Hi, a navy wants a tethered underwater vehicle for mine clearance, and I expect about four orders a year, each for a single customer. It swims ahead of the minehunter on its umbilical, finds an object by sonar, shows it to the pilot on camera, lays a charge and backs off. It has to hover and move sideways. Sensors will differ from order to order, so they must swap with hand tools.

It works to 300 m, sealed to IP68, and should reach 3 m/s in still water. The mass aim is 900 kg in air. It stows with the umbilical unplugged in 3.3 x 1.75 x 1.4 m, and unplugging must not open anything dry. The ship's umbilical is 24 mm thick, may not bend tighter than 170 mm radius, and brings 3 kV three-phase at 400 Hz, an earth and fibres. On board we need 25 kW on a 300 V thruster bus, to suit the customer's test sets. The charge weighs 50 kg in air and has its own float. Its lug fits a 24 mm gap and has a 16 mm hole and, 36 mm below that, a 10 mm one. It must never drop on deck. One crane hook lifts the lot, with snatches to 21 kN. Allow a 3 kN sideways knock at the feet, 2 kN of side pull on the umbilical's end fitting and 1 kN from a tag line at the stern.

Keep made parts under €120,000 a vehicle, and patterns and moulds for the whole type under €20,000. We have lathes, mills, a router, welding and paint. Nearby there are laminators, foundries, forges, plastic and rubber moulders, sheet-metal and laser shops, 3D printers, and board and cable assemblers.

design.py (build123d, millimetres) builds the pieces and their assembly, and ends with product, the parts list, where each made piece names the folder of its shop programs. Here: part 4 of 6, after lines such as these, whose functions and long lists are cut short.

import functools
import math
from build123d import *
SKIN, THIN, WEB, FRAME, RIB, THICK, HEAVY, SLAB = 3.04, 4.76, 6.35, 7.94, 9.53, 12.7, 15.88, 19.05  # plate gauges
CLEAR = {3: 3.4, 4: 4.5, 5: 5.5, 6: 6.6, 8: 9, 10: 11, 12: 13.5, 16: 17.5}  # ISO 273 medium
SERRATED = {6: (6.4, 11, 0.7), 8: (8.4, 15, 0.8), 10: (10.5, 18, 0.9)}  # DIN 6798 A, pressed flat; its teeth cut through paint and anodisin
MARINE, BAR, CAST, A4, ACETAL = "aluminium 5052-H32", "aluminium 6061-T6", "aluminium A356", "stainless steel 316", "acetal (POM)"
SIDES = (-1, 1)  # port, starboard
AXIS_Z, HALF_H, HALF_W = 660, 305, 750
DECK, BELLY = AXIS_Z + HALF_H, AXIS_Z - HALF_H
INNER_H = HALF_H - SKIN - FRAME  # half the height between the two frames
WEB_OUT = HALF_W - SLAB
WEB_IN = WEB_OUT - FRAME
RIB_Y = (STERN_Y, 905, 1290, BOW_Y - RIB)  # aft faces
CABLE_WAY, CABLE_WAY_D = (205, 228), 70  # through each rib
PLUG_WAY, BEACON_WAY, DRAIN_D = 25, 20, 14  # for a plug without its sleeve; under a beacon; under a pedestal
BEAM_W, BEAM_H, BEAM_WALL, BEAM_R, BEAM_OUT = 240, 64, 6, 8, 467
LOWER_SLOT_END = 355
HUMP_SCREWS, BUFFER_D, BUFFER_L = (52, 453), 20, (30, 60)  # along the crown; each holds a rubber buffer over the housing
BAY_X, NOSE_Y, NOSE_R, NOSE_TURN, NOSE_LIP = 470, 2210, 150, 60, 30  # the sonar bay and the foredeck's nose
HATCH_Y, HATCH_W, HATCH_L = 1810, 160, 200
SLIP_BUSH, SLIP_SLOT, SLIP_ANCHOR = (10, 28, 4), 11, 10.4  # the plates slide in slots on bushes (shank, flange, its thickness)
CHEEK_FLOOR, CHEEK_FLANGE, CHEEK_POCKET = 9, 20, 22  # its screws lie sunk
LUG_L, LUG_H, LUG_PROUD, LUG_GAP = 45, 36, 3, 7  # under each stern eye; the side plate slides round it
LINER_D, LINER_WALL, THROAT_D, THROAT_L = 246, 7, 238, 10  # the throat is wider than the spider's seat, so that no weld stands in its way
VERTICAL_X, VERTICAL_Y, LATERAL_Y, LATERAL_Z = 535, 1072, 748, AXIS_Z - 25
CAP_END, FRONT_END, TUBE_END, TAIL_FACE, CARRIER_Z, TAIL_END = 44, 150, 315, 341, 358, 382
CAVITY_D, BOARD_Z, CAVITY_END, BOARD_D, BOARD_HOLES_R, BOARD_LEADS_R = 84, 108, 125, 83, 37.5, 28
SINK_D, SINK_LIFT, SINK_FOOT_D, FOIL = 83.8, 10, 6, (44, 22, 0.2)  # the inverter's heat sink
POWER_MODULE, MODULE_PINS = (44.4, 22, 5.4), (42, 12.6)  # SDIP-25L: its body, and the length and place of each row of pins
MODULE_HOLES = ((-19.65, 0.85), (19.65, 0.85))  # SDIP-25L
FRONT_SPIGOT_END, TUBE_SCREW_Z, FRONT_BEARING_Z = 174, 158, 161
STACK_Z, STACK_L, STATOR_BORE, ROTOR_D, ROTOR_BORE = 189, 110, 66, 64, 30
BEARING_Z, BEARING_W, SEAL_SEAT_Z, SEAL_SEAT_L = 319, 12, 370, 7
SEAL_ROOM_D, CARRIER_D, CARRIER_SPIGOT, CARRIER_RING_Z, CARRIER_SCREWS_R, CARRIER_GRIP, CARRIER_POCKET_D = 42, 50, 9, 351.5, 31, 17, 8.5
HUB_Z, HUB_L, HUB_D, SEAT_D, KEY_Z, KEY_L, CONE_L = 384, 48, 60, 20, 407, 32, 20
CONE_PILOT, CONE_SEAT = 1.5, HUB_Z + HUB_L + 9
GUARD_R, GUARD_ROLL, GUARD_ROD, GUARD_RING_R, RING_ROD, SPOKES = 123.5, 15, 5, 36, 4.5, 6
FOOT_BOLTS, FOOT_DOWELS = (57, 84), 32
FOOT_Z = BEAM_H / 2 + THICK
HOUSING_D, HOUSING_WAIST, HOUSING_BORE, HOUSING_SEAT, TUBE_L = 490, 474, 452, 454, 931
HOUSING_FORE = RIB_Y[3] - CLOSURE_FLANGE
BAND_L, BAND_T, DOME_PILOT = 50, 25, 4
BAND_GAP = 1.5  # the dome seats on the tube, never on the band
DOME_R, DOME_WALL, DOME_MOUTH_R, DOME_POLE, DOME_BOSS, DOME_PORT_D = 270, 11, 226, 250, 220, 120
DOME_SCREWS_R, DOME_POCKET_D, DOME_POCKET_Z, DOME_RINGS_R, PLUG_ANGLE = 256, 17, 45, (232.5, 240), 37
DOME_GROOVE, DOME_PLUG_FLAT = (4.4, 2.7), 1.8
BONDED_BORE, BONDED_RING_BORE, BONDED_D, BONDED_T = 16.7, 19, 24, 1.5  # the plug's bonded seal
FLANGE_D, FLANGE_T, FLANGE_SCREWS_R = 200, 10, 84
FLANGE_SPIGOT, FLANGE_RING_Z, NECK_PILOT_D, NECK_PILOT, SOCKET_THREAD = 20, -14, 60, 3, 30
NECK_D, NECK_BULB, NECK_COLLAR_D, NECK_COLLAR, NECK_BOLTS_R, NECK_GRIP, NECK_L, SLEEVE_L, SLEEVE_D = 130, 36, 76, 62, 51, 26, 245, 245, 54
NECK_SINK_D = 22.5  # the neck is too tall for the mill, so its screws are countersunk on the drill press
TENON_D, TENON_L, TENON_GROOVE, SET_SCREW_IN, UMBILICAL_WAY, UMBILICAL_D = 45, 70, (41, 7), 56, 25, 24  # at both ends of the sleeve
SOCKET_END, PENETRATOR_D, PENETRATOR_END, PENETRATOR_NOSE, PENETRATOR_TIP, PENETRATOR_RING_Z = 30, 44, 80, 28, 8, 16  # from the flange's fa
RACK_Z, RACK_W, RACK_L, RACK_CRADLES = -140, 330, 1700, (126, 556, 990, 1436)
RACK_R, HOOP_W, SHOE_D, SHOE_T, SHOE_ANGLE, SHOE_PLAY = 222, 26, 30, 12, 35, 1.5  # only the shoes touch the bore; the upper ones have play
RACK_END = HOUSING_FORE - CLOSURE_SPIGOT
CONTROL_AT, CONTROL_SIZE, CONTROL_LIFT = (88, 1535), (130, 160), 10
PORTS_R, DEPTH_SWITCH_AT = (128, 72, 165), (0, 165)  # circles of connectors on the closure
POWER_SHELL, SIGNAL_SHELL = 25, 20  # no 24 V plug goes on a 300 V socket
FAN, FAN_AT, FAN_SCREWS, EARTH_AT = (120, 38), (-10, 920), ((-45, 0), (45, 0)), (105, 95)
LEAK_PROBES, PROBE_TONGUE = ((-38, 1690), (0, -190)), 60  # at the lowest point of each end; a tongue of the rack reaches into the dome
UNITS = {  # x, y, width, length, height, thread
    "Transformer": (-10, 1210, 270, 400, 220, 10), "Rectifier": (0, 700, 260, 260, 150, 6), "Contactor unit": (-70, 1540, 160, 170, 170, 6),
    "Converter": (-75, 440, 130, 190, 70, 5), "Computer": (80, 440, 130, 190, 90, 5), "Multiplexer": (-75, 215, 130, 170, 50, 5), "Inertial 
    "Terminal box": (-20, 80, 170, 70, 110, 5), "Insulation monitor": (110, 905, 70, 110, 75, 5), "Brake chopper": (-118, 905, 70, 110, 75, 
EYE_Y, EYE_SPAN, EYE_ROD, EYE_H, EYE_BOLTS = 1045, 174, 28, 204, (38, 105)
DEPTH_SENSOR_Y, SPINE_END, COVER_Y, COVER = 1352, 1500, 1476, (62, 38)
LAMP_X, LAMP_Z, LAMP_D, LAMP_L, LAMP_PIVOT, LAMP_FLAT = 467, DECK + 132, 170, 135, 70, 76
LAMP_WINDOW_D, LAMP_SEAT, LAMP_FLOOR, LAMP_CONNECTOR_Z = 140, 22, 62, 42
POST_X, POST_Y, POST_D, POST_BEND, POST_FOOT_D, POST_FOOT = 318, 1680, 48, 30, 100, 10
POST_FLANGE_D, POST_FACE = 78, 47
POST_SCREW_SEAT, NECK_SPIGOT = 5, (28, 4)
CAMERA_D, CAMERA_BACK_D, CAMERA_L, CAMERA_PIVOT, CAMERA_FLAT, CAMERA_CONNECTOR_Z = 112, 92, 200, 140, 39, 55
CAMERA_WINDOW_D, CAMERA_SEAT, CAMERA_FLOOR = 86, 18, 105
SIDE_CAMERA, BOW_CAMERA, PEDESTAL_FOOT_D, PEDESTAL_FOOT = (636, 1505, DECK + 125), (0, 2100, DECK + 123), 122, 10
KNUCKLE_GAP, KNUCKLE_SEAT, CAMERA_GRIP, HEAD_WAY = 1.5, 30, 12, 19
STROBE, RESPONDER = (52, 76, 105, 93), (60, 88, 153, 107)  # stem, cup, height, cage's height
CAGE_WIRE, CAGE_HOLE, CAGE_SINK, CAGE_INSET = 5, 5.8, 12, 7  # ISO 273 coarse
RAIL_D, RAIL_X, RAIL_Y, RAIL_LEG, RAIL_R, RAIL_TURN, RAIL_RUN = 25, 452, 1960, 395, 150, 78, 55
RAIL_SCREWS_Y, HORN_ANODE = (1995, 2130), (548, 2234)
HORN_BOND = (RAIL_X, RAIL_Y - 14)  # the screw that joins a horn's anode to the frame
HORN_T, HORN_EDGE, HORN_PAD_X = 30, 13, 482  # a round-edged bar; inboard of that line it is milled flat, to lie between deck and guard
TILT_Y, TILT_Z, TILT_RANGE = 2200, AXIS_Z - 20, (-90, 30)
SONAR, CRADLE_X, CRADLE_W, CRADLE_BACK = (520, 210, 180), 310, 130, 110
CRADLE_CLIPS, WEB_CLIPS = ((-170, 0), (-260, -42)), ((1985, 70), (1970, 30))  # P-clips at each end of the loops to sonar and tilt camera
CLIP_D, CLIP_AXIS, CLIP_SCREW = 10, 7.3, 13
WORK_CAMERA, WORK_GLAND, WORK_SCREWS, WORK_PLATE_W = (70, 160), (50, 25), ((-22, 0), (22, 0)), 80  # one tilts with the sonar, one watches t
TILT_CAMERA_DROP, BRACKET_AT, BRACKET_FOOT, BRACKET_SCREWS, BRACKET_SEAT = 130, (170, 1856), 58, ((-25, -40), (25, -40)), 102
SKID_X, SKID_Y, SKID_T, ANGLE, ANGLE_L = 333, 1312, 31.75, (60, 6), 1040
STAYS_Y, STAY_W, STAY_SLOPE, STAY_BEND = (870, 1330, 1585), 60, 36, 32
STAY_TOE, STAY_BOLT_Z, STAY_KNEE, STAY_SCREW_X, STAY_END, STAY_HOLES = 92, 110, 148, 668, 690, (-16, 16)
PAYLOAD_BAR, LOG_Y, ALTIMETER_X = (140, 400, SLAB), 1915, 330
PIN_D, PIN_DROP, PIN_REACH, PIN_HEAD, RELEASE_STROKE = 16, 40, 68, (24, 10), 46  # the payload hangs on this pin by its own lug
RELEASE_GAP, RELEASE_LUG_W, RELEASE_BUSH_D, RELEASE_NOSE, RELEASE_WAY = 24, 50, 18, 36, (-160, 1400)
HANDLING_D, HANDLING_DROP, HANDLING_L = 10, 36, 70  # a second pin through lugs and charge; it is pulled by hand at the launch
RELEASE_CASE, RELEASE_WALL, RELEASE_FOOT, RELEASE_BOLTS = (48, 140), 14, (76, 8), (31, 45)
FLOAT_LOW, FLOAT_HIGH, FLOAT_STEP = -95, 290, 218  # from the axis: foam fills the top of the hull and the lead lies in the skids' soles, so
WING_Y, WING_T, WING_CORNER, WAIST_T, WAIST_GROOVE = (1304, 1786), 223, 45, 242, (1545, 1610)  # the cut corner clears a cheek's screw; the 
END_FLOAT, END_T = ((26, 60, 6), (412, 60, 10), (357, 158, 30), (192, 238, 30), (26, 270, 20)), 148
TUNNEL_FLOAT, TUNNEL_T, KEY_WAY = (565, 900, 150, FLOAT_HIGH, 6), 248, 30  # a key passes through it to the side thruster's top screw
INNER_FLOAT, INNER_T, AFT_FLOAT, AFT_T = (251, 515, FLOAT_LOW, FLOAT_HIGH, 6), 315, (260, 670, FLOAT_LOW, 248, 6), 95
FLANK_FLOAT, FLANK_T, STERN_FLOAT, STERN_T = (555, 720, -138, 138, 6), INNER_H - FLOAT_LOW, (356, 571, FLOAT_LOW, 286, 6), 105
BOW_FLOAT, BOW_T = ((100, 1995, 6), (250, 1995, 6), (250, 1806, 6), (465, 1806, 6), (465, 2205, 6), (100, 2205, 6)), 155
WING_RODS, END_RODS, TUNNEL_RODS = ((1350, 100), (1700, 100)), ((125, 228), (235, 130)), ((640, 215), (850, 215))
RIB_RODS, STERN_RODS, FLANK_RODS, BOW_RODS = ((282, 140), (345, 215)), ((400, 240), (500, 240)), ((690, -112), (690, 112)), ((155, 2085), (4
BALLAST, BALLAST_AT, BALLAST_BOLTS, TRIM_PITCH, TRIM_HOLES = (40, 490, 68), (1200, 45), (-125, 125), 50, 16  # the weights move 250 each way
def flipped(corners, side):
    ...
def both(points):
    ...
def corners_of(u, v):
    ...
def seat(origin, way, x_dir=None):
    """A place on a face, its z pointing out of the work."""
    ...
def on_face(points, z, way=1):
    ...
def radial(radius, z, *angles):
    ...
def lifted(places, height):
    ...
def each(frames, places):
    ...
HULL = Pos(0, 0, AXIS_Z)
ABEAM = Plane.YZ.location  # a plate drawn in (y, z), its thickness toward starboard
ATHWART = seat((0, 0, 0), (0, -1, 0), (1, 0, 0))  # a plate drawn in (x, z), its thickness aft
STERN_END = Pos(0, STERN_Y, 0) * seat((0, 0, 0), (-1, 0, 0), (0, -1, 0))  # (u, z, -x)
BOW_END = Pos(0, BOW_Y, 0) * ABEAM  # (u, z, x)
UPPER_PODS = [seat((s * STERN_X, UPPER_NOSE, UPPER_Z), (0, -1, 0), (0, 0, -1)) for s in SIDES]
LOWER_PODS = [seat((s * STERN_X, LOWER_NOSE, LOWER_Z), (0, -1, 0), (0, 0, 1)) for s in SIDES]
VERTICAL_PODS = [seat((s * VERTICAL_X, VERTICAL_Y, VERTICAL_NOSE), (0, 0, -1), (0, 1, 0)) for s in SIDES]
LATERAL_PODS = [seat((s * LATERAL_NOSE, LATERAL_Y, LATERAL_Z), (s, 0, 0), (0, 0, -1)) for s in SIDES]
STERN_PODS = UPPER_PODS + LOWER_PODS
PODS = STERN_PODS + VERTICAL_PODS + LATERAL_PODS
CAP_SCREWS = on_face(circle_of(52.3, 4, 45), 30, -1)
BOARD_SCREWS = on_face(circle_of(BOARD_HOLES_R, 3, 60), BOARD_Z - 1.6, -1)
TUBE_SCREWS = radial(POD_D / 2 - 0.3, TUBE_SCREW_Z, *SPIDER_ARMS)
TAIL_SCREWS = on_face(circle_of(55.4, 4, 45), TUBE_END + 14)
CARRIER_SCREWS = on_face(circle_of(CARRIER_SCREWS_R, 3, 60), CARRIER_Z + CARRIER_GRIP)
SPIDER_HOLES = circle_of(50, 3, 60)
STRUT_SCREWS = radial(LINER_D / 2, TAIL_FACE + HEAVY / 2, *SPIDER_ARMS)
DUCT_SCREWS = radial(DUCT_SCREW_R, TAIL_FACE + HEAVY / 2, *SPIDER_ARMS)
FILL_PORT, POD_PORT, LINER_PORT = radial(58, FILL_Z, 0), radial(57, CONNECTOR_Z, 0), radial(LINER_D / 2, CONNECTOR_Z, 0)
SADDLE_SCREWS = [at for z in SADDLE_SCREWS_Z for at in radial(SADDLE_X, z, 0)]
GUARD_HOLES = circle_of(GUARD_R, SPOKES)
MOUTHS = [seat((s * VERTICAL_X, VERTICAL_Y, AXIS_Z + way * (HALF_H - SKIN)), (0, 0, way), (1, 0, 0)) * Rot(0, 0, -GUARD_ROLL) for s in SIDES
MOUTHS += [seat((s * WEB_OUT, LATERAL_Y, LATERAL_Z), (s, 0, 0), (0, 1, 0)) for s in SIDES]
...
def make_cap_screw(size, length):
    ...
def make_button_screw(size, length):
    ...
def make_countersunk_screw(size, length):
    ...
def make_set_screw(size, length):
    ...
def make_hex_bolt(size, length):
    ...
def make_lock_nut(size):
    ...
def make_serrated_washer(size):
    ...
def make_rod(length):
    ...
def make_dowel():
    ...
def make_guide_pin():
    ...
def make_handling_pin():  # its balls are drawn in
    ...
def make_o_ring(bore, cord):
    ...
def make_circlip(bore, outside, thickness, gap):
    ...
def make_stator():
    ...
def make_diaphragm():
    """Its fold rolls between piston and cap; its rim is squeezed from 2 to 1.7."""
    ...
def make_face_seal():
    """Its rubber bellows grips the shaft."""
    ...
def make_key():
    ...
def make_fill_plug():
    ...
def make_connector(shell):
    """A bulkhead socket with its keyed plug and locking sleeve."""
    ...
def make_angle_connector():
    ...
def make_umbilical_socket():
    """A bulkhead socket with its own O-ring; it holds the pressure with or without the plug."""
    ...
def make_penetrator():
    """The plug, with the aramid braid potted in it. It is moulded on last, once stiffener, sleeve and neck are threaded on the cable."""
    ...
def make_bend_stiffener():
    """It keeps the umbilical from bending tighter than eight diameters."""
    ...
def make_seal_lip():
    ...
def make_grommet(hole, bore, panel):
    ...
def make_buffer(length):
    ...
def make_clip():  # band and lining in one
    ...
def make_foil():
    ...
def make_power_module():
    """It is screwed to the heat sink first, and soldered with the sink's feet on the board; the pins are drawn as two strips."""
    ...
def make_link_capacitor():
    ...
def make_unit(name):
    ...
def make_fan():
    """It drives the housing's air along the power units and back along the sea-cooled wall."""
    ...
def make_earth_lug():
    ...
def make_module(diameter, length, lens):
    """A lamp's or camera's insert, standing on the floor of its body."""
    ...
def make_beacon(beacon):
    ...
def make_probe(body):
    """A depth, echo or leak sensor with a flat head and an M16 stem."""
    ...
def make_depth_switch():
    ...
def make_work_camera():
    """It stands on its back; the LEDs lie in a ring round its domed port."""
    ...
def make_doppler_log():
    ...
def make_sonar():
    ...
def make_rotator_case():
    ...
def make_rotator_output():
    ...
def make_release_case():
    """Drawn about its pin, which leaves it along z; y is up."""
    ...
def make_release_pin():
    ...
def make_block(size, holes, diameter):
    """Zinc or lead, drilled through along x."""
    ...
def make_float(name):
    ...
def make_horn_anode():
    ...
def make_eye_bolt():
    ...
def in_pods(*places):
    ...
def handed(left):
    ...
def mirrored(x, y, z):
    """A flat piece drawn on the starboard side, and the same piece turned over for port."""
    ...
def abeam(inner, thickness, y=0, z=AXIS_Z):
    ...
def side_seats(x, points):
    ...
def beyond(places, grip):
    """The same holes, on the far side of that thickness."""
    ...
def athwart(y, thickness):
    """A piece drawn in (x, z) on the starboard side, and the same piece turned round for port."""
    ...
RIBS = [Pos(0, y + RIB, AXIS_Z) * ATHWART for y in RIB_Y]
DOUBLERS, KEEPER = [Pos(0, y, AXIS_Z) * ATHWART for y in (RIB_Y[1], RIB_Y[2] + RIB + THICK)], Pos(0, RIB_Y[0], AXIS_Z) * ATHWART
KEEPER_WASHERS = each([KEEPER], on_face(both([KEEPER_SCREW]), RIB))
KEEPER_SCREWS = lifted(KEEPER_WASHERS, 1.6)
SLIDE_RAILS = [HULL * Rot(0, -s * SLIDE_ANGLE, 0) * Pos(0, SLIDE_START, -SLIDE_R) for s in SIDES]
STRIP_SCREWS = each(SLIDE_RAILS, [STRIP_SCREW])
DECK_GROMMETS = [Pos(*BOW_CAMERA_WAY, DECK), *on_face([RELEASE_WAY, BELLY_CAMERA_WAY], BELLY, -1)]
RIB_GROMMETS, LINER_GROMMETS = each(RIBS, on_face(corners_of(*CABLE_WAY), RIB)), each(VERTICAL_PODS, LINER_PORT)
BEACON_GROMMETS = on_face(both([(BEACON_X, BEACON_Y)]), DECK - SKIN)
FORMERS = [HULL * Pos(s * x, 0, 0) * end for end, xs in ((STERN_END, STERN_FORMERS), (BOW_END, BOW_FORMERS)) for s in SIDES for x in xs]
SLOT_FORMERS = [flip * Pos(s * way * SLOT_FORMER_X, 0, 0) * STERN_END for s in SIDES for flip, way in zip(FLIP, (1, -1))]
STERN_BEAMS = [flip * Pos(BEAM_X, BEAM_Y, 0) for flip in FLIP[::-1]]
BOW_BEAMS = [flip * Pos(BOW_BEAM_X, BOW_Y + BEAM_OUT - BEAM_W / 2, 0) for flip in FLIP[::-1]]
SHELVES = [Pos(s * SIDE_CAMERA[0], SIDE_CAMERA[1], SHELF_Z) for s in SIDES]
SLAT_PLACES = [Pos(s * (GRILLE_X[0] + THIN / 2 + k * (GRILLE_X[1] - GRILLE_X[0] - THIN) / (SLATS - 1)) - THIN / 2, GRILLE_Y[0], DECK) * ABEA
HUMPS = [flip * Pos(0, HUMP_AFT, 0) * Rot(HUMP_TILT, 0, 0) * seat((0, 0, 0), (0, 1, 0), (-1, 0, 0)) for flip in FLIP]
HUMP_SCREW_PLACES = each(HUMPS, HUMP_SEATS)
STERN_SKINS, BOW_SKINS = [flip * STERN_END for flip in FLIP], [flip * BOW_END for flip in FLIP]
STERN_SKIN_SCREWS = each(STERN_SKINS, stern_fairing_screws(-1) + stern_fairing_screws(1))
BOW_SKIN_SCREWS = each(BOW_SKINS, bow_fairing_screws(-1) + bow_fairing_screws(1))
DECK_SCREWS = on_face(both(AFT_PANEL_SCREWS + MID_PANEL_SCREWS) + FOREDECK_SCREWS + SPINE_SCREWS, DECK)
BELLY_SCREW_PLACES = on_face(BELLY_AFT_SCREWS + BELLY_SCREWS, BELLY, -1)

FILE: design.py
HATCH_SCREW_PLACES = on_face(moved(HATCH_SCREWS, 0, HATCH_Y), DECK + THIN) + on_face(moved(COVER_SCREWS, 0, COVER_Y), DECK + SKIN)
SIDE_BUSHES, CHEEK_BUSHES = side_seats(HALF_W, SIDE_SCREWS), side_seats(HALF_W + CHEEK_FLOOR, CHEEK_SCREWS)
SIDE_SCREW_PLACES, CHEEK_SCREW_PLACES = lifted(SIDE_BUSHES, SLIP_BUSH[2]), lifted(CHEEK_BUSHES, SLIP_BUSH[2])
STERN_EYES = [seat((s * (HALF_W - SLAB / 2), STERN_TIP - LUG_PROUD, AXIS_Z), (0, -1, 0), (0, 0, 1)) for s in SIDES]
SKID_INNER = SKID_X - SKID_T / 2
SKID_ANGLES = [Pos(s * SKID_INNER, SKID_Y, BELLY) * Rot(0, 0, 90 - 90 * s) * Rot(0, 180, 0) for s in SIDES]
ANGLE_WASHERS = on_face(both(SKID_SCREWS), SKID_TOP, -1)
SKID_SCREW_PLACES = lifted(ANGLE_WASHERS, SERRATED[10][2])
SKID_SEATS, ANODE_SEATS = [side_seats(x, [(SKID_Y + y, SKID_BOLT_Z - AXIS_Z) for y in row]) for x, row in ((SKID_INNER + SKID_T, SKID_BOLTS), (SKID_INNER, ANODES_Y))]
SKID_BOLT_PLACES, SKID_NUTS = lifted(SKID_SEATS, 2), beyond(SKID_SEATS, SKID_T + ANGLE[1])
STAYS = [Pos(0, y, 0) * Rot(0, 0, 90 - 90 * s) for s in SIDES for y in STAYS_Y]
STAY_SEATS, STAY_WASHERS = side_seats(SKID_INNER + SKID_T, [(y, STAY_BOLT_Z - AXIS_Z) for y in STAY_BOLTS_Y]), on_face(both(STAY_SCREWS), BELLY - THICK, -1)
STAY_BOLTS, STAY_BACKS, STAY_SCREW_PLACES = lifted(STAY_SEATS, THICK), beyond(STAY_SEATS, SKID_T), lifted(STAY_WASHERS, SERRATED[8][2])
SKID_SLEEVES, SKID_WASHERS, STAY_NUTS = SKID_SEATS + STAY_SEATS, SKID_SEATS + STAY_BACKS, lifted(STAY_BACKS, 2)
ANODE = (20, 130, 40)
ANODES = [Pos(s * (SKID_INNER - ANGLE[1] - ANODE[0] / 2), SKID_Y + y, SKID_BOLT_Z) for s in SIDES for y in ANODES_Y]
ANODE_BOLTS, ANODE_NUTS = lifted(ANODE_SEATS, SERRATED[8][2]), beyond(ANODE_SEATS, ANGLE[1] + ANODE[0])
BALLASTS = [Pos(s * SKID_X + way * (SKID_T + BALLAST[0]) / 2, *BALLAST_AT) for way in SIDES for s in SIDES]
BALLAST_SEATS = side_seats(SKID_INNER + SKID_T + BALLAST[0], [(BALLAST_AT[0] + y, BALLAST_AT[1] - AXIS_Z) for y in BALLAST_BOLTS])
BALLAST_BACKS = beyond(BALLAST_SEATS, SKID_T + 2 * BALLAST[0])
BALLAST_BOLT_PLACES, BALLAST_NUTS = lifted(BALLAST_SEATS, 2.5), lifted(BALLAST_BACKS, 2.5)
PAYLOAD_SCREW_PLACES, RELEASE_SCREW_PLACES = each([PAYLOAD], on_face(PAYLOAD_SCREWS, 0, -1)), each([PAYLOAD], on_face(RELEASE_SCREWS, -RELEASE_FOOT[1], -1))
RELEASE_LUGS = [PAYLOAD * Pos(0, y, -PIN_DROP) * ATHWART for y in (-RELEASE_GAP / 2, RELEASE_GAP / 2 + HEAVY)]
HANDLING_PIN = RELEASE_LUGS[0] * Pos(0, -HANDLING_DROP, HEAVY)
END_FLOATS = [HULL * Pos(s * (WEB_IN - END_T / 2), 0, 0) * end * Pos(0, 0, -END_T / 2) for end in (STERN_END, BOW_END) for s in SIDES]
BOW_FLOATS = [Pos(0, 0, AXIS_Z + INNER_H) * Rot(0, 180, 0), Pos(0, 0, AXIS_Z + INNER_H - BOW_T)]
FLANK_FLOATS = [Pos(0, VERTICAL_Y, AXIS_Z + FLOAT_LOW) * Rot(0, 0, 90 - 90 * s) for s in SIDES]
ROD_ROOTS = {  # where each rod begins, flush with the back of its plate, and the thickness of plate and float
    "Wing": (beyond(side_seats(WEB_OUT, WING_RODS), 0), FRAME + WING_T + WAIST_T), "End": (beyond(side_seats(WEB_OUT, END_ROD_HOLES), 0), FRAME + END_T),
    "Tunnel": (beyond(side_seats(WEB_OUT, TUNNEL_RODS), 0), FRAME + TUNNEL_T), "Flank": (on_face(both(moved(FLANK_RODS, 0, VERTICAL_Y)), DECK - SKIN, -1), FRAME + FLANK_T),
    "Inner": (beyond(each(RIBS[1:2], on_face(both(RIB_RODS), RIB)), 0), RIB + INNER_T), "Aft": (beyond(each(RIBS[:1], on_face(both(RIB_RODS), RIB)), 0), RIB + AFT_T),
    "Stern": (each(RIBS[:1], on_face(both(STERN_RODS), 0)), RIB + STERN_T), "Bow": (on_face(both(BOW_RODS), DECK - SKIN, -1), FRAME + BOW_T)}
ROD_LENGTHS = {name: 5 * math.ceil((grip + 13) / 5) for name, (_, grip) in ROD_ROOTS.items()}
RODS = {name: lifted(roots, ROD_LENGTHS[name]) for name, (roots, _) in ROD_ROOTS.items()}
FLOAT_WASHERS = [at for roots, grip in ROD_ROOTS.values() for at in lifted(roots, grip)]
FLOAT_NUTS = lifted(FLOAT_WASHERS, 2)

PYLONS = lifted(FEET, THICK)
FOOT_BOLT_PLACES = each(FEET[:2], on_face(corners_of(*FOOT_BOLTS), THICK))
FOOT_NUTS, CRUSH_SLEEVES = beyond(FOOT_BOLT_PLACES, 2 * FOOT_Z), lifted(FOOT_BOLT_PLACES, -THICK)
DRIVER_BOARDS = in_pods(Pos(0, 0, BOARD_Z) * Rot(180, 0, 0))
SINKS, DRIVER_SCREWS = lifted(DRIVER_BOARDS, 1.6 + SINK_LIFT), in_pods(*lifted(BOARD_SCREWS, SINK_LIFT + THICK))
SINK_SCREWS = each(SINKS, on_face(MODULE_HOLES, -FOIL[2] - POWER_MODULE[2], -1))
LINK_CAPACITORS = lifted(SINKS, THICK)
DOWELS = each(FEET, on_face(both([(FOOT_DOWELS, 0)]), -BEAM_WALL))
FRONT_BEARINGS, THRUST_BEARINGS = in_pods(Pos(0, 0, FRONT_BEARING_Z)), in_pods(Pos(0, 0, BEARING_Z), Pos(0, 0, BEARING_Z + BEARING_W))
POD_RINGS = in_pods(Pos(0, 0, 167 + 1.325), Pos(0, 0, 306 + 1.325))
KEYS = in_pods(*radial(SEAT_D / 2 - 3.5, KEY_Z - 4, 0))
SPIDER_SCREWS, CONE_SCREWS = in_pods(*on_face(SPIDER_HOLES, TAIL_FACE + HEAVY)), in_pods(Pos(0, 0, CONE_SEAT + 2))
DUCT_SCREW_PLACES, LINER_SCREW_PLACES = each(STERN_PODS, DUCT_SCREWS), each(VERTICAL_PODS + LATERAL_PODS, STRUT_SCREWS)
SPOKE_GUARDS = GUARD_SEATS[:1] + GUARD_SEATS[2:]
SPOKE_PLACES = each(SPOKE_GUARDS, [Rot(0, 0, 360 * k / SPOKES) * Pos(-GUARD_R, 0, 0) for k in range(SPOKES)])
SHORT_CHORD = GUARD_SEATS[1] * Pos(*GUARD_HOLES[4]) * Rot(0, 0, CHORD_TURN)
CROSS_ROD = GUARD_SEATS[1] * Pos(CROSS_ROD_X, 0, 1.5 * GUARD_ROD) * Rot(0, 0, CROSS_ROD_TURN)
GUARD_SCREWS = [at for k, at in enumerate(each(GUARD_SEATS, on_face(GUARD_HOLES, ROD_FLAT[1]))) if k - SPOKES not in (1, 2, 5)]  # the chords have three eyes
DUCT_GUARD_SCREWS = len(GUARD_SCREWS) - SPOKES * len(MOUTHS)

GIRTH_Y = HOUSING_FORE - TUBE_L
GUIDE_PIN_PLACES, DEPTH_SWITCH = each([CLOSURE], on_face(GUIDE_PINS, 0)), CLOSURE * Pos(*DEPTH_SWITCH_AT)
DOME_WASHERS, FLANGE_WASHERS = each([DOME], on_face(DOME_SCREWS, DOME_POCKET_Z)), each([FLANGE], on_face(FLANGE_SCREWS, FLANGE_T))
CLOSURE_WASHERS, HOUSING_WASHERS = each([CLOSURE], on_face(CLOSURE_SCREWS, 0)), each([CLOSURE], on_face(CLOSURE_BOLTS, RIB))
DOME_SCREW_PLACES, FLANGE_SCREW_PLACES, CLOSURE_SCREW_PLACES = [lifted(places, SERRATED[8][2]) for places in (DOME_WASHERS, FLANGE_WASHERS, CLOSURE_WASHERS)]
CLOSURE_BOLT_PLACES, NECK_BOLT_PLACES = lifted(HOUSING_WASHERS, SERRATED[10][2]), each([NECK], on_face(NECK_BOLTS, NECK_GRIP - (NECK_SINK_D - 2.24 * 10) / 2))
CLOSURE_RINGS = [CLOSURE * Pos(0, 0, z + 3.2) for z in CLOSURE_GROOVES]
POWER_CONNECTORS, CLOSURE_CONNECTORS = [each([CLOSURE], on_face(flipped(ports.values(), -1), 0)) for ports in (POWER_PORTS, SIGNAL_PORTS)]
CAMERA_CONNECTORS = each(CAMERAS, CAMERA_PORT)
SLEEVE, PLUG_SEAT = NECK * Pos(0, 0, NECK_L), DOME * DOME_PORT[0]
STIFFENER, SLEEVE_SCREW_PLACES = SLEEVE * Pos(0, 0, SLEEVE_L), each([SLEEVE], lifted(SLEEVE_SCREWS, 6 + (TENON_GROOVE[0] - SLEEVE_D) / 2))
RACK_CRADLE_PLACES = [Pos(0, y, AXIS_Z) * ATHWART for y in (*RACK_CRADLES, RACK_END)]
RACK_HOOPS = RACK_CRADLE_PLACES[:-1]
RACK_SHOES = each(RACK_HOOPS, on_face(LOWER_SHOES + UPPER_SHOES, WEB))
SHOE_SCREWS = lifted(RACK_SHOES, SHOE_T)
RACK_SCREW_PLACES = each(RACK_CRADLE_PLACES[-1:], on_face(RACK_SCREWS, WEB))
UNIT_PLACES = {name: RACK * Pos(*row[:2], 0) for name, row in UNITS.items()}
UNIT_SCREWS = {size: [UNIT_PLACES[name] * at for name, row in UNITS.items() if row[5] == size for at in on_face(unit_screws(name), -WEB, -1)] for size in (5, 6, 10)}
UNIT_SCREWS[5] += each([RACK], on_face(moved(FAN_SCREWS, *FAN_AT), -WEB, -1))
BOARD_SPACERS = each([RACK], on_face(control_screws(), 0))
CONTROL_SCREWS = lifted(BOARD_SPACERS, CONTROL_LIFT + 1.6)

EYE_BOLT_PLACES = each([EYE_SEAT], on_face(corners_of(*EYE_BOLTS), THICK))
POST_PLACES = [post * Rot(0, 0, 90 - 90 * s) for post, s in zip(POSTS, SIDES)]
LAMP_NECKS = each(POST_PLACES, radial(POST_FACE, LAMP_Z - DECK, 0))
LAMP_BOLTS = each(POST_PLACES, radial(-POST_SCREW_SEAT, LAMP_Z - DECK, 180))
CAMERA_BOLTS = each(CAMERAS, radial(CAMERA_FLAT + CAMERA_GRIP, CAMERA_PIVOT, 0))
KNUCKLE_STANDS = [at * Rot(0, 0, 90 + 90 * s) for at, s in zip(PEDESTALS, SIDES)]
KNUCKLE_SCREWS = each(KNUCKLE_STANDS, radial(KNUCKLE_SEAT, KNUCKLE_Z, 0))
FOOT_SCREWS = each(POSTS, on_face(POST_SCREWS, POST_FOOT)) + each(PEDESTALS, on_face(PEDESTAL_SCREWS, PEDESTAL_FOOT))
LAMP_MODULES, CAMERA_MODULES = [at * Pos(0, 0, LAMP_FLOOR) * Rot(0, 180, 0) for at in LAMPS], [at * Pos(0, 0, CAMERA_FLOOR) * Rot(0, 180, 0) for at in CAMERAS]
BEZEL_SCREWS = each(LAMPS, on_face(bezel_screws(LAMP_WINDOW_D), -SKIN, -1)) + each(CAMERAS, on_face(bezel_screws(CAMERA_WINDOW_D), -SKIN, -1))
MODULE_SCREW_PLACES = each(LAMP_MODULES + CAMERA_MODULES, on_face(MODULE_SCREWS, 6))
CAGES = [[base * Pos(0, 0, beacon[2] - CAGE_SINK - k * (CAGE_WIRE + 0.5)) * Rot(0, 0, 90 * k) for k in (1, 0)] for base, beacon in zip(BEACONS, (STROBE, RESPONDER))]
CAGE_SCREWS = [base * at for base, beacon in zip(BEACONS, (STROBE, RESPONDER)) for at in lifted(cage_screws(beacon), 4 + CAGE_WIRE / 2 - CAGE_INSET)]
BEACON_SCREW_PLACES = each(BEACONS, on_face(BEACON_SCREWS, 7))
HORNS = [Pos(0, 0, DECK + SLAB / 2) * Rot(0, 90 - 90 * s, 0) for s in SIDES]
RAIL_SCREWS = on_face(RAIL_HOLES, DECK + SLAB + RAIL_D)
HORN_ANODES, HORN_WASHERS = on_face(both([HORN_ANODE]), DECK + (SLAB - HORN_T) / 2), on_face(both([HORN_BOND]), DECK + SLAB)
HORN_SCREWS = lifted(HORN_WASHERS, SERRATED[6][2])
DRIVE_SCREW_PLACES = each(TILT_ENDS, on_face(DRIVE_SCREWS, 12))
ARM_SCREW_PLACES = each(ARM_FACES, on_face(ARM_SCREWS, -WEB, -1))
SONAR_SCREW_PLACES = [TILT * seat((x, -CRADLE_BACK - WEB, z), (0, -1, 0)) for x, z in SONAR_SCREWS]

CLIPS = [TILT * seat((x, -CRADLE_BACK - WEB, z), (0, -1, 0), (0, 0, 1)) for x, z in CRADLE_CLIPS] + [seat((-BAY_X, y, TILT_Z + z), (1, 0, 0), (0, 0, 1)) for y, z in WEB_CLIPS]
BRACKET = Pos(*BRACKET_AT, BELLY)
WORK_CAMERAS = [TILT * seat((0, -CRADLE_BACK, -TILT_CAMERA_DROP), (0, 1, 0), (-1, 0, 0)), BRACKET * bracket_seat(0, WEB)]
WORK_SCREW_PLACES, BRACKET_SCREW_PLACES = each(WORK_CAMERAS, on_face(WORK_SCREWS, -WEB, -1)), each([BRACKET], on_face(BRACKET_SCREWS, -WEB, -1))
CLIP_SCREWS = each(CLIPS, on_face([(CLIP_SCREW, 0)], 1.8))
LOG_SCREW_PLACES = on_face(moved(LOG_SCREWS, 0, LOG_Y), BELLY + SKIN, -1)

if __name__ == "__main__":
    copies = lambda piece, places: [at * piece for at in places]
    assembly = Compound(children=[
        Pos(0, 0, BELLY + SKIN) * make_belly_frame(),  # Belly frame-1
        Pos(0, 0, AXIS_Z + INNER_H) * make_deck_frame(),  # Deck frame-1
        *copies(make_rib(), RIBS[:3]),  # Rib
        RIBS[3] * make_front_rib(),  # Front rib-1
        *copies(make_rib_doubler(), DOUBLERS),  # Rib doubler
        *copies(make_slide_rail(), SLIDE_RAILS),  # Slide rail
        *copies(make_slide_strip(), SLIDE_RAILS),  # Slide strip
        *copies(make_countersunk_screw(5, 16), STRIP_SCREWS),  # Strip screw
        *copies(make_side_web(), abeam(WEB_IN, FRAME)),  # Side web
        *copies(make_stern_lug(), abeam(WEB_OUT, SLAB, STERN_TIP - LUG_PROUD)),  # Stern lug
        *copies(make_bow_web(), abeam(BAY_X, RIB)),  # Bow web
        *copies(make_former(), FORMERS),  # Former
        *copies(make_slot_former(), SLOT_FORMERS),  # Slot former
        *copies(make_stern_beam(), STERN_BEAMS),  # Stern beam
        *copies(make_crush_sleeve(), CRUSH_SLEEVES),  # Crush sleeve
        *copies(make_bow_beam(), BOW_BEAMS),  # Bow beam
        Pos(0, EYE_Y, AXIS_Z + INNER_H) * make_yoke(),  # Yoke-1
        *copies(make_camera_shelf(), SHELVES),  # Camera shelf
        *copies(make_slat(), SLAT_PLACES),  # Grille slat
        *copies(make_grille_frame(), mirrored(0, 0, DECK - SKIN)),  # Grille frame
        *copies(make_tunnel_mouth(), MOUTHS),  # Tunnel mouth
        *copies(make_vertical_liner(), VERTICAL_PODS),  # Vertical liner
        *copies(make_lateral_liner(), LATERAL_PODS),  # Lateral liner
        *copies(make_grommet(CABLE_WAY_D, 60, RIB), RIB_GROMMETS),  # Rib grommet
        *copies(make_grommet(PLUG_WAY, 13, LINER_WALL + 1), LINER_GROMMETS),  # Liner grommet
        *copies(make_grommet(BEACON_WAY, 9, FRAME), BEACON_GROMMETS),  # Beacon grommet
        *copies(make_grommet(PLUG_WAY, 9, SKIN), DECK_GROMMETS),  # Deck grommet
        *copies(make_aft_panel(), mirrored(0, 0, DECK - SKIN)),  # Aft panel
        *copies(make_mid_panel(), mirrored(0, 0, DECK - SKIN)),  # Mid panel
        Pos(0, 0, DECK - SKIN) * make_spine(),  # Spine-1
        Pos(0, 0, DECK - SKIN) * make_foredeck(),  # Foredeck-1
        Pos(0, HATCH_Y, DECK) * make_hatch(),  # Hatch-1
        Pos(0, COVER_Y, DECK) * make_spine_cover(),  # Spine cover-1
        Pos(0, 0, BELLY) * make_belly_aft_panel(),  # Belly aft panel-1
        Pos(0, 0, BELLY) * make_belly_panel(),  # Belly panel-1
        STERN_SKINS[0] * make_stern_fairing(-1),  # Left stern fairing-1
        STERN_SKINS[1] * make_stern_fairing(1, LOWER_SLOT_END),  # Lower left stern fairing-1
        STERN_SKINS[0] * make_stern_fairing(1),  # Right stern fairing-1
        STERN_SKINS[1] * make_stern_fairing(-1, LOWER_SLOT_END),  # Lower right stern fairing-1
        *copies(make_hump(), HUMPS),  # Hump
        *copies(make_buffer(BUFFER_L[0]), lifted(HUMP_SCREW_PLACES[::2], -SKIN)),  # Short buffer
        *copies(make_buffer(BUFFER_L[1]), lifted(HUMP_SCREW_PLACES[1::2], -SKIN)),  # Long buffer
        *copies(make_button_screw(5, 10), HUMP_SCREW_PLACES),  # Hump screw
        *copies(make_bow_fairing(-1), BOW_SKINS),  # Left bow fairing
        *copies(make_bow_fairing(1), BOW_SKINS),  # Right bow fairing
        *copies(make_side_plate(), abeam(WEB_OUT, SLAB)),  # Side plate
        Pos(-HALF_W, 0, AXIS_Z) * ABEAM * Rot(180, 0, 0) * make_cheek(-1),  # Port cheek-1
        Pos(HALF_W, 0, AXIS_Z) * ABEAM * make_cheek(1),  # Starboard cheek-1
        *copies(make_button_screw(5, 10), DECK_SCREWS),  # Deck screw
        *copies(make_button_screw(5, 10), BELLY_SCREW_PLACES),  # Belly screw
        *copies(make_button_screw(5, 10), STERN_SKIN_SCREWS),  # Stern screw
        *copies(make_button_screw(5, 10), BOW_SKIN_SCREWS),  # Bow screw
        *copies(make_button_screw(5, 16), HATCH_SCREW_PLACES),  # Hatch screw
        *copies(make_slip_bush(SLAB), SIDE_BUSHES),  # Side bush
        *copies(make_slip_bush(SLAB + CHEEK_FLOOR, CHEEK_FLANGE), CHEEK_BUSHES),  # Cheek bush
        *copies(make_button_screw(6, 30), SIDE_SCREW_PLACES),  # Side screw
        *copies(make_button_screw(6, 40), CHEEK_SCREW_PLACES),  # Cheek screw
        *copies(make_eye_bolt(), STERN_EYES),  # Stern eye
        *copies(make_skid(), abeam(SKID_INNER, SKID_T, SKID_Y, 0)),  # Skid
        *copies(make_skid_angle(), SKID_ANGLES),  # Skid angle
        *copies(make_serrated_washer(10), ANGLE_WASHERS),  # Angle washer
        *copies(make_cap_screw(10, 20), SKID_SCREW_PLACES),  # Skid screw
        *copies(make_skid_sleeve(), SKID_SLEEVES),  # Skid sleeve
        *copies(ring(8.4, 24, 0, 2), SKID_WASHERS),  # Skid washer
        *copies(make_hex_bolt(8, 55), SKID_BOLT_PLACES),  # Skid bolt
        *copies(make_lock_nut(8), SKID_NUTS),  # Skid nut
        *copies(make_skid_stay(), STAYS),  # Skid stay
        *copies(make_serrated_washer(8), STAY_WASHERS),  # Stay washer
        *copies(make_cap_screw(8, 25), STAY_SCREW_PLACES),  # Stay screw
        *copies(make_hex_bolt(8, 60), STAY_BOLTS),  # Stay bolt
        *copies(make_lock_nut(8), STAY_NUTS),  # Stay nut
        *copies(make_block(ANODE, [(0, 0)], CLEAR[8]), ANODES),  # Anode
        *copies(make_serrated_washer(8), ANODE_SEATS),  # Anode washer
        *copies(make_hex_bolt(8, 40), ANODE_BOLTS),  # Anode bolt
        *copies(make_lock_nut(8), ANODE_NUTS),  # Anode nut
        *copies(make_block(BALLAST, [(y, 0) for y in BALLAST_BOLTS], CLEAR[10]), BALLASTS),  # Ballast
        *copies(ring(10.5, 30, 0, 2.5), BALLAST_SEATS + BALLAST_BACKS),  # Ballast washer
        *copies(make_hex_bolt(10, 130), BALLAST_BOLT_PLACES),  # Ballast bolt
        *copies(make_lock_nut(10), BALLAST_NUTS),  # Ballast nut
        Pos(0, EYE_Y, BELLY) * make_payload_mount(),  # Payload mount-1
        *copies(make_cap_screw(8, 30), PAYLOAD_SCREW_PLACES),  # Payload screw
        *copies(make_release_lug(), RELEASE_LUGS),  # Release lug
        *copies(ring(PIN_D + 0.2, RELEASE_BUSH_D + 0.06, 0.4, 15.4), RELEASE_LUGS),  # Release bush
        RELEASE * make_release_case(),  # Release case-1
        RELEASE * make_release_pin(),  # Release pin-1
        HANDLING_PIN * make_handling_pin(),  # Handling pin-1
        *copies(make_cap_screw(6, 20), RELEASE_SCREW_PLACES),  # Release screw
        *copies(make_float("Wing"), abeam(WEB_IN - WING_T, WING_T)),  # Wing float
        *copies(make_float("Waist"), abeam(WEB_IN - WING_T - WAIST_T, WAIST_T)),  # Waist float
        *copies(make_float("Flank"), FLANK_FLOATS),  # Flank float
        *copies(make_float("End"), END_FLOATS),  # End float
        *copies(make_float("Tunnel"), abeam(WEB_IN - TUNNEL_T, TUNNEL_T)),  # Tunnel float
        *copies(make_float("Inner"), athwart(RIB_Y[1] + RIB, INNER_T)),  # Inner float
        *copies(make_float("Aft"), athwart(RIB_Y[0] + RIB, AFT_T)),  # Aft float
        *copies(make_float("Stern"), athwart(RIB_Y[0] - STERN_T, STERN_T)),  # Stern float
        *copies(make_float("Bow"), BOW_FLOATS),  # Bow float
        *copies(make_rod(ROD_LENGTHS["Wing"]), RODS["Wing"]),  # Wing rod
        *copies(make_rod(ROD_LENGTHS["End"]), RODS["End"]),  # End rod
        *copies(make_rod(ROD_LENGTHS["Tunnel"]), RODS["Tunnel"]),  # Tunnel rod
        *copies(make_rod(ROD_LENGTHS["Flank"]), RODS["Flank"]),  # Flank rod
        *copies(make_rod(ROD_LENGTHS["Inner"]), RODS["Inner"]),  # Inner rod
        *copies(make_rod(ROD_LENGTHS["Aft"]), RODS["Aft"]),  # Aft rod
        *copies(make_rod(ROD_LENGTHS["Stern"]), RODS["Stern"]),  # Stern rod
        *copies(make_rod(ROD_LENGTHS["Bow"]), RODS["Bow"]),  # Bow rod
        *copies(ring(8.4, 24, 0, 2), FLOAT_WASHERS),  # Float washer
        *copies(make_lock_nut(8), FLOAT_NUTS),  # Float nut
        *copies(make_pylon_foot(), FEET),  # Pylon foot
        *copies(make_pylon(0), PYLONS[:2]),  # Upper pylon
        *copies(make_pylon(1), PYLONS[2:]),  # Lower pylon
        *copies(make_saddle(), STERN_PODS),  # Saddle
        *copies(make_dowel(), DOWELS),  # Foot dowel
        *copies(make_hex_bolt(10, 110), FOOT_BOLT_PLACES),  # Foot bolt
        *copies(make_lock_nut(10), FOOT_NUTS),  # Foot nut
        *copies(make_cap_screw(8, 25), each(STERN_PODS, SADDLE_SCREWS)),  # Saddle screw
        *copies(make_nose_cap(), PODS),  # Nose cap
        *copies(make_cap_screw(4, 22), in_pods(*CAP_SCREWS)),  # Nose screw
        *copies(make_compensator_spring(), in_pods(Pos(0, 0, CAP_FLOOR))),  # Compensator spring
        *copies(make_piston(), PODS),  # Piston
        *copies(make_diaphragm(), PODS),  # Diaphragm
        *copies(make_front_housing(), PODS),  # Front housing
        *copies(make_driver_board(), DRIVER_BOARDS),  # Driver board
        *copies(make_power_module(), lifted(DRIVER_BOARDS, 1.6)),  # Power module
        *copies(make_button_screw(3, 12), SINK_SCREWS),  # Sink screw
        *copies(make_foil(), SINKS),  # Graphite foil
        *copies(make_heat_sink(), SINKS),  # Heat sink
        *copies(make_link_capacitor(), LINK_CAPACITORS),  # Link capacitor
        *copies(make_cap_screw(3, 30), DRIVER_SCREWS),  # Driver screw
        *copies(make_fill_plug(), in_pods(*FILL_PORT)),  # Fill plug
        *copies(make_connector(POWER_SHELL), in_pods(*POD_PORT)),  # Pod connector
        *copies(make_motor_tube(), PODS),  # Motor tube
        *copies(make_countersunk_screw(5, 16), in_pods(*TUBE_SCREWS)),  # Tube screw
        *copies(make_o_ring(101, 2), POD_RINGS),  # Pod O-ring
        *copies(make_stator(), PODS),  # Stator
        *copies(ring(ROTOR_BORE, ROTOR_D, STACK_Z, STACK_Z + STACK_L), PODS),  # Rotor
        *copies(make_shaft(), PODS),  # Shaft
        *copies(bearing_ring(17, 40, False), FRONT_BEARINGS),  # Front bearing inner
        *copies(bearing_ring(17, 40, True), FRONT_BEARINGS),  # Front bearing outer
        *copies(bearing_ring(25, 47, False), THRUST_BEARINGS),  # Thrust bearing inner
        *copies(bearing_ring(25, 47, True), THRUST_BEARINGS),  # Thrust bearing outer
        *copies(make_circlip(41, 49.5, 1.75, 7.3), in_pods(Pos(0, 0, BEARING_Z - 1.75))),  # Bore circlip
        *copies(make_circlip(23.9, 30, 1.2, 4.2), in_pods(Pos(0, 0, BEARING_Z + 2 * BEARING_W))),  # Shaft circlip
        *copies(make_face_seal(), PODS),  # Face seal
        *copies(ring(26, 40.4, SEAL_SEAT_Z, SEAL_SEAT_Z + SEAL_SEAT_L), PODS),  # Seal seat
        *copies(make_tail_housing(), PODS),  # Tail housing
        *copies(make_seal_carrier(), PODS),  # Seal carrier
        *copies(make_o_ring(CARRIER_D - 3, 2), lifted(PODS, CARRIER_RING_Z + 1.325)),  # Carrier O-ring
        *copies(make_cap_screw(4, 25), in_pods(*CARRIER_SCREWS)),  # Carrier screw
        *copies(make_cap_screw(4, 25), in_pods(*TAIL_SCREWS)),  # Tail screw
        *copies(make_spider(), PODS),  # Spider
        *copies(make_cap_screw(6, 28), SPIDER_SCREWS),  # Spider screw
        *copies(make_cap_screw(6, 20), LINER_SCREW_PLACES),  # Strut screw
        *copies(make_countersunk_screw(6, 40), DUCT_SCREW_PLACES),  # Duct screw
        *copies(make_key(), KEYS),  # Propeller key
        *copies(make_propeller(-1), handed(True)),  # Left propeller
        *copies(make_propeller(1), handed(False)),  # Right propeller
        *copies(make_hub_cone(), PODS),  # Hub cone
        *copies(ring(8.7, 13.5, -2, 0), CONE_SCREWS),  # Cone lock washer
        *copies(make_cap_screw(8, 25), CONE_SCREWS),  # Cone screw
        *copies(make_upper_duct(), UPPER_PODS),  # Upper duct
        *copies(make_lower_duct(), LOWER_PODS),  # Lower duct
        *copies(make_guard_ring(), SPOKE_GUARDS),  # Guard ring
        *copies(make_guard_rod(SPOKE_L), SPOKE_PLACES),  # Guard spoke
        GUARD_SEATS[1] * Pos(-GUARD_R, 0, 0) * make_guard_rod(LONG_CHORD_L, True),  # Long chord-1
        SHORT_CHORD * make_short_chord(),  # Short chord-1
        CROSS_ROD * make_cross_rod(),  # Cross rod-1
        *copies(make_button_screw(4, 12), GUARD_SCREWS),  # Guard screw
        seat((0, GIRTH_Y, AXIS_Z), (0, -1, 0), (1, 0, 0)) * make_aft_tube(),  # Aft tube-1
        CLOSURE * Pos(0, 0, GIRTH_Y - RIB_Y[3]) * make_fore_tube(),  # Fore tube-1
        DOME * Pos(0, 0, -BAND_GAP) * make_band(),  # Band-1
        DOME * make_dome(),  # Dome-1
        DOME * Pos(0, 0, DOME_PILOT + DOME_GROOVE[1] / 2) * make_o_ring(2 * DOME_RINGS_R[0] - 3.53, 3.53),  # Inner dome O-ring-1
        DOME * Pos(0, 0, DOME_PILOT + DOME_GROOVE[1] / 2) * make_o_ring(2 * DOME_RINGS_R[1] - 3.53, 3.53),  # Outer dome O-ring-1
        *copies(make_serrated_washer(8), DOME_WASHERS),  # Dome washer
        *copies(make_cap_screw(8, 65), DOME_SCREW_PLACES),  # Dome screw
        PLUG_SEAT * ring(BONDED_RING_BORE + 0.01, BONDED_D, 0, BONDED_T),  # Plug seal ring-1
        PLUG_SEAT * make_seal_lip(),  # Plug seal lip-1
        PLUG_SEAT * Pos(0, 0, BONDED_T) * make_dome_plug(),  # Dome plug-1
        FLANGE * make_umbilical_flange(),  # Umbilical flange-1
        FLANGE * Pos(0, 0, FLANGE_RING_Z + 2.075) * make_o_ring(DOME_PORT_D - 4.6, 3),  # Neck O-ring-1
        *copies(make_serrated_washer(8), FLANGE_WASHERS),  # Flange washer
        *copies(make_cap_screw(8, 25), FLANGE_SCREW_PLACES),  # Flange screw
        NECK * Pos(0, 0, -NECK_PILOT) * make_umbilical_socket(),  # Umbilical socket-1
        NECK * make_umbilical_neck(),  # Umbilical neck-1
        NECK * make_penetrator(),  # Penetrator-1
        NECK * Pos(0, 0, PENETRATOR_RING_Z + 1.325) * make_o_ring(PENETRATOR_NOSE - 3, 2),  # Penetrator O-ring-1
        *copies(make_countersunk_screw(10, 40), NECK_BOLT_PLACES),  # Neck screw
        SLEEVE * make_umbilical_sleeve(),  # Umbilical sleeve-1
        STIFFENER * make_bend_stiffener(),  # Bend stiffener-1
        *copies(make_set_screw(6, 6), SLEEVE_SCREW_PLACES),  # Sleeve screw
        KEEPER * make_keeper_pad(),  # Keeper pad-1

        KEEPER * make_saddle_keeper(),  # Saddle keeper-1
        *copies(ring(8.4, 16, 0, 1.6), KEEPER_WASHERS),  # Keeper washer
        *copies(make_cap_screw(8, 20), KEEPER_SCREWS),  # Keeper screw
        CLOSURE * make_closure(),  # Closure-1
        *copies(make_guide_pin(), GUIDE_PIN_PLACES),  # Guide pin
        DEPTH_SWITCH * make_depth_switch(),  # Depth switch-1
        *copies(make_o_ring(HOUSING_SEAT - 8.4, 5.33), CLOSURE_RINGS),  # Closure O-ring
        *copies(make_serrated_washer(8), CLOSURE_WASHERS),  # Closure washer
        *copies(make_cap_screw(8, 35), CLOSURE_SCREW_PLACES),  # Closure screw
        *copies(make_serrated_washer(10), HOUSING_WASHERS),  # Housing washer
        *copies(make_cap_screw(10, 30), CLOSURE_BOLT_PLACES),  # Housing screw
        *copies(make_connector(SIGNAL_SHELL), CLOSURE_CONNECTORS),  # Closure connector
        *copies(make_connector(POWER_SHELL), POWER_CONNECTORS),  # Power connector
        RACK * make_rack_floor(),  # Rack floor-1
        *copies(make_rack_cradle(), RACK_CRADLE_PLACES),  # Rack cradle
        *copies(make_rack_hoop(), RACK_HOOPS),  # Rack hoop
        *copies(make_rack_shoe(), RACK_SHOES),  # Rack shoe
        *copies(make_cap_screw(6, 20), SHOE_SCREWS),  # Shoe screw
        *copies(make_cap_screw(8, 20), RACK_SCREW_PLACES),  # Rack screw
        UNIT_PLACES["Transformer"] * make_unit("Transformer"),  # Transformer-1
        UNIT_PLACES["Rectifier"] * make_unit("Rectifier"),  # Rectifier-1
        UNIT_PLACES["Contactor unit"] * make_unit("Contactor unit"),  # Contactor unit-1
        UNIT_PLACES["Converter"] * make_unit("Converter"),  # Converter-1
        UNIT_PLACES["Computer"] * make_unit("Computer"),  # Computer-1
        UNIT_PLACES["Multiplexer"] * make_unit("Multiplexer"),  # Multiplexer-1
        UNIT_PLACES["Inertial unit"] * make_unit("Inertial unit"),  # Inertial unit-1
        UNIT_PLACES["Terminal box"] * make_unit("Terminal box"),  # Terminal box-1
        UNIT_PLACES["Insulation monitor"] * make_unit("Insulation monitor"),  # Insulation monitor-1
        UNIT_PLACES["Brake chopper"] * make_unit("Brake chopper"),  # Brake chopper-1
        RACK * Pos(*FAN_AT) * make_fan(),  # Fan-1
        *copies(make_probe(78), each([RACK], on_face(LEAK_PROBES, 0))),  # Leak probe
        RACK * Pos(*EARTH_AT) * make_earth_lug(),  # Earth lug-1
        RACK * Pos(*EARTH_AT, 1) * make_serrated_washer(6),  # Earth lock washer-1
        RACK * Pos(*EARTH_AT, 1.7) * make_cap_screw(6, 12),  # Earth screw-1
        *copies(make_cap_screw(10, 25), UNIT_SCREWS[10]),  # Transformer screw
        *copies(make_cap_screw(6, 20), UNIT_SCREWS[6]),  # Power unit screw
        *copies(make_cap_screw(5, 16), UNIT_SCREWS[5]),  # Small unit screw
        *copies(ring(3.2, 6, 0, CONTROL_LIFT), BOARD_SPACERS),  # Board spacer
        RACK * Pos(*CONTROL_AT, CONTROL_LIFT) * make_control_board(),  # Control board-1
        *copies(make_cap_screw(3, 16), CONTROL_SCREWS),  # Control screw
        EYE_SEAT * make_plinth(),  # Plinth-1
        EYE_SEAT * make_eye_plate(),  # Eye plate-1
        EYE_SEAT * make_lifting_eye(),  # Lifting eye-1
        *copies(make_hex_bolt(16, 90), EYE_BOLT_PLACES),  # Eye plate bolt
        *copies(make_lamp_post(), POST_PLACES),  # Lamp post
        *copies(make_lamp_neck(), LAMP_NECKS),  # Lamp neck
        LAMPS[0] * make_lamp_body(-1),  # Port lamp body-1
        LAMPS[1] * make_lamp_body(1),  # Starboard lamp body-1
        *copies(make_cap_screw(12, 80), LAMP_BOLTS),  # Lamp screw
        *copies(make_module(100, 26, 40), LAMP_MODULES),  # Lamp module
        *copies(make_lamp_window(), lifted(LAMPS, LAMP_SEAT)),  # Lamp window
        *copies(make_o_ring(LAMP_WINDOW_D - 4.6, 3), lifted(LAMPS, LAMP_SEAT - 11 + 2.075)),  # Lamp O-ring
        *copies(make_bezel(LAMP_WINDOW_D), LAMPS),  # Lamp bezel
        *copies(make_angle_connector(), each(LAMPS, LAMP_PORT)),  # Lamp connector
        *copies(make_knuckle_stand(), KNUCKLE_STANDS),  # Knuckle stand
        *copies(make_knuckle(), lifted(KNUCKLE_STANDS, KNUCKLE_Z)),  # Knuckle
        *copies(make_cap_screw(12, 50), KNUCKLE_SCREWS),  # Knuckle screw
        PEDESTALS[2] * make_bow_swivel(),  # Bow swivel-1
        *copies(make_camera_body(), CAMERAS),  # Camera body
        *copies(make_cap_screw(12, 30), CAMERA_BOLTS),  # Camera screw
        *copies(make_module(66, 72, 40), CAMERA_MODULES),  # Camera module
        *copies(make_camera_window(), lifted(CAMERAS, CAMERA_SEAT)),  # Camera window
        *copies(make_o_ring(CAMERA_WINDOW_D - 4.6, 3), lifted(CAMERAS, CAMERA_SEAT - 11 + 2.075)),  # Camera O-ring
        *copies(make_bezel(CAMERA_WINDOW_D), CAMERAS),  # Camera bezel
        *copies(make_button_screw(4, 12), BEZEL_SCREWS),  # Bezel screw
        *copies(make_connector(SIGNAL_SHELL), CAMERA_CONNECTORS),  # Camera connector
        *copies(make_cap_screw(4, 14), MODULE_SCREW_PLACES),  # Module screw
        *copies(make_button_screw(6, 20), FOOT_SCREWS),  # Stand screw
        BEACONS[0] * make_beacon_base(STROBE),  # Strobe base-1
        BEACONS[1] * make_beacon_base(RESPONDER),  # Responder base-1
        BEACONS[0] * Pos(0, 0, STROBE[2]) * make_beacon(STROBE),  # Strobe-1
        BEACONS[1] * Pos(0, 0, RESPONDER[2]) * make_beacon(RESPONDER),  # Responder-1
        *copies(make_cage_wire(STROBE), CAGES[0]),  # Strobe cage wire
        *copies(make_cage_wire(RESPONDER), CAGES[1]),  # Responder cage wire
        *copies(make_set_screw(4, 4), CAGE_SCREWS),  # Cage screw
        *copies(make_button_screw(5, 16), BEACON_SCREW_PLACES),  # Beacon screw
        Pos(0, DEPTH_SENSOR_Y, DECK - SKIN) * make_probe(20),  # Depth sensor-1
        *copies(make_horn(), HORNS),  # Horn
        *copies(make_horn_anode(), HORN_ANODES),  # Horn anode
        *copies(make_serrated_washer(6), HORN_WASHERS),  # Horn washer
        *copies(make_button_screw(6, 30), HORN_SCREWS),  # Horn screw
        Pos(0, RAIL_Y, DECK + SLAB + RAIL_D / 2) * make_bow_guard(),  # Bow guard-1
        *copies(make_button_screw(8, 55), RAIL_SCREWS),  # Bow guard screw
        TILT * make_cradle(),  # Cradle-1
        TILT * make_sonar(),  # Sonar-1
        *copies(make_cap_screw(8, 20), SONAR_SCREW_PLACES),  # Sonar screw
        *copies(make_work_camera(), WORK_CAMERAS),  # Work camera
        *copies(make_cap_screw(6, 16), WORK_SCREW_PLACES),  # Work camera screw
        BRACKET * make_camera_bracket(),  # Camera bracket-1
        *copies(make_cap_screw(6, 16), BRACKET_SCREW_PLACES),  # Bracket screw
        ARM_FACES[0] * make_trunnion(),  # Trunnion-1
        TILT_ENDS[0] * make_trunnion_mount(),  # Trunnion mount-1
        TILT_ENDS[0] * Pos(0, 0, MOUNT_L) * make_trunnion_bush(),  # Trunnion bush-1
        TILT_ENDS[1] * make_rotator_case(),  # Rotator case-1
        ARM_FACES[1] * make_rotator_output(),  # Rotator output-1
        *copies(make_cap_screw(8, 20), ARM_SCREW_PLACES),  # Arm screw
        *copies(make_cap_screw(8, 20), DRIVE_SCREW_PLACES),  # Tilt screw
        *copies(make_clip(), CLIPS),  # Cable clip
        *copies(make_button_screw(5, 8), CLIP_SCREWS),  # Clip screw
        Pos(0, LOG_Y, BELLY + SKIN) * make_doppler_log(),  # Doppler log-1
        *copies(make_cap_screw(6, 20), LOG_SCREW_PLACES),  # Log screw
        seat((ALTIMETER_X, LOG_Y, BELLY + SKIN), (0, 0, -1)) * make_probe(60),  # Altimeter-1
    ])

    # ============================================================ pieces
    YELLOW, ORANGE, RED, GREY, STEEL, BLACK = "#f2d21f paint", "#f0481c paint", "#c81e1e paint", "#8f9094 paint", "stainless steel", "black plastic"
    MADE = {
        (MARINE, YELLOW): "Belly frame, Deck frame, Rib, Front rib, Rib doubler, Saddle keeper, Side web, Stern lug, Bow web, Former, Slot former, Camera shelf, Grille slat, Grille frame, Aft panel, Mid panel, Spine, Spine cover, Foredeck, Hatch, Belly aft panel, Belly panel, "
                          "Left stern fairing, Right stern fairing, Lower left stern fairing, Lower right stern fairing, Hump, Left bow fairing, Right bow fairing, Pylon foot, Spider, Cradle, Release lug, Skid stay, Camera bracket",
        (BAR, YELLOW): "Stern beam, Bow beam, Yoke, Tunnel mouth, Vertical liner, Lateral liner, Payload mount, Saddle, Nose cap, Front housing, Motor tube, Tail housing, "
                       "Aft tube, Fore tube, Band, Umbilical flange, Plinth, Strobe base, Responder base, Bow guard, Crush sleeve, Side bush, Cheek bush, Slide rail, Seal carrier",
        (BAR, ORANGE): "Lamp neck, Port lamp body, Starboard lamp body, Knuckle stand, Knuckle, Bow swivel, Camera body",
        (CAST, ORANGE): "Lamp post",
        (BAR, RED): "Umbilical neck", (BAR, "anodised aluminium"): "Closure, Umbilical sleeve, Trunnion mount, Hub cone, Skid sleeve", (MARINE, "aluminium"): "Rack floor, Rack cradle, Rack hoop", (BAR, "aluminium"): "Heat sink, Skid angle",
        (CAST, YELLOW): "Dome, Upper pylon, Lower pylon, Horn", (CAST, GREY): "Left propeller, Right propeller",
        (A4, STEEL): "Shaft, Guard ring, Guard spoke, Long chord, Short chord, Cross rod, Dome plug, Eye plate, Lifting eye, Strobe cage wire, Responder cage wire, Trunnion, Lamp bezel, Camera bezel, Compensator spring",
        ("HDPE", "#f2d21f plastic"): "Side plate, Port cheek, Starboard cheek", (ACETAL, "#f2d21f plastic"): "Upper duct, Lower duct", ("HDPE", BLACK): "Skid, Slide strip", (ACETAL, BLACK): "Piston, Trunnion bush, Rack shoe", ("acrylic", "clear"): "Lamp window, Camera window",
        ("rubber NBR", "black rubber"): "Keeper pad", ("FR4", "green"): "Driver board, Control board"}
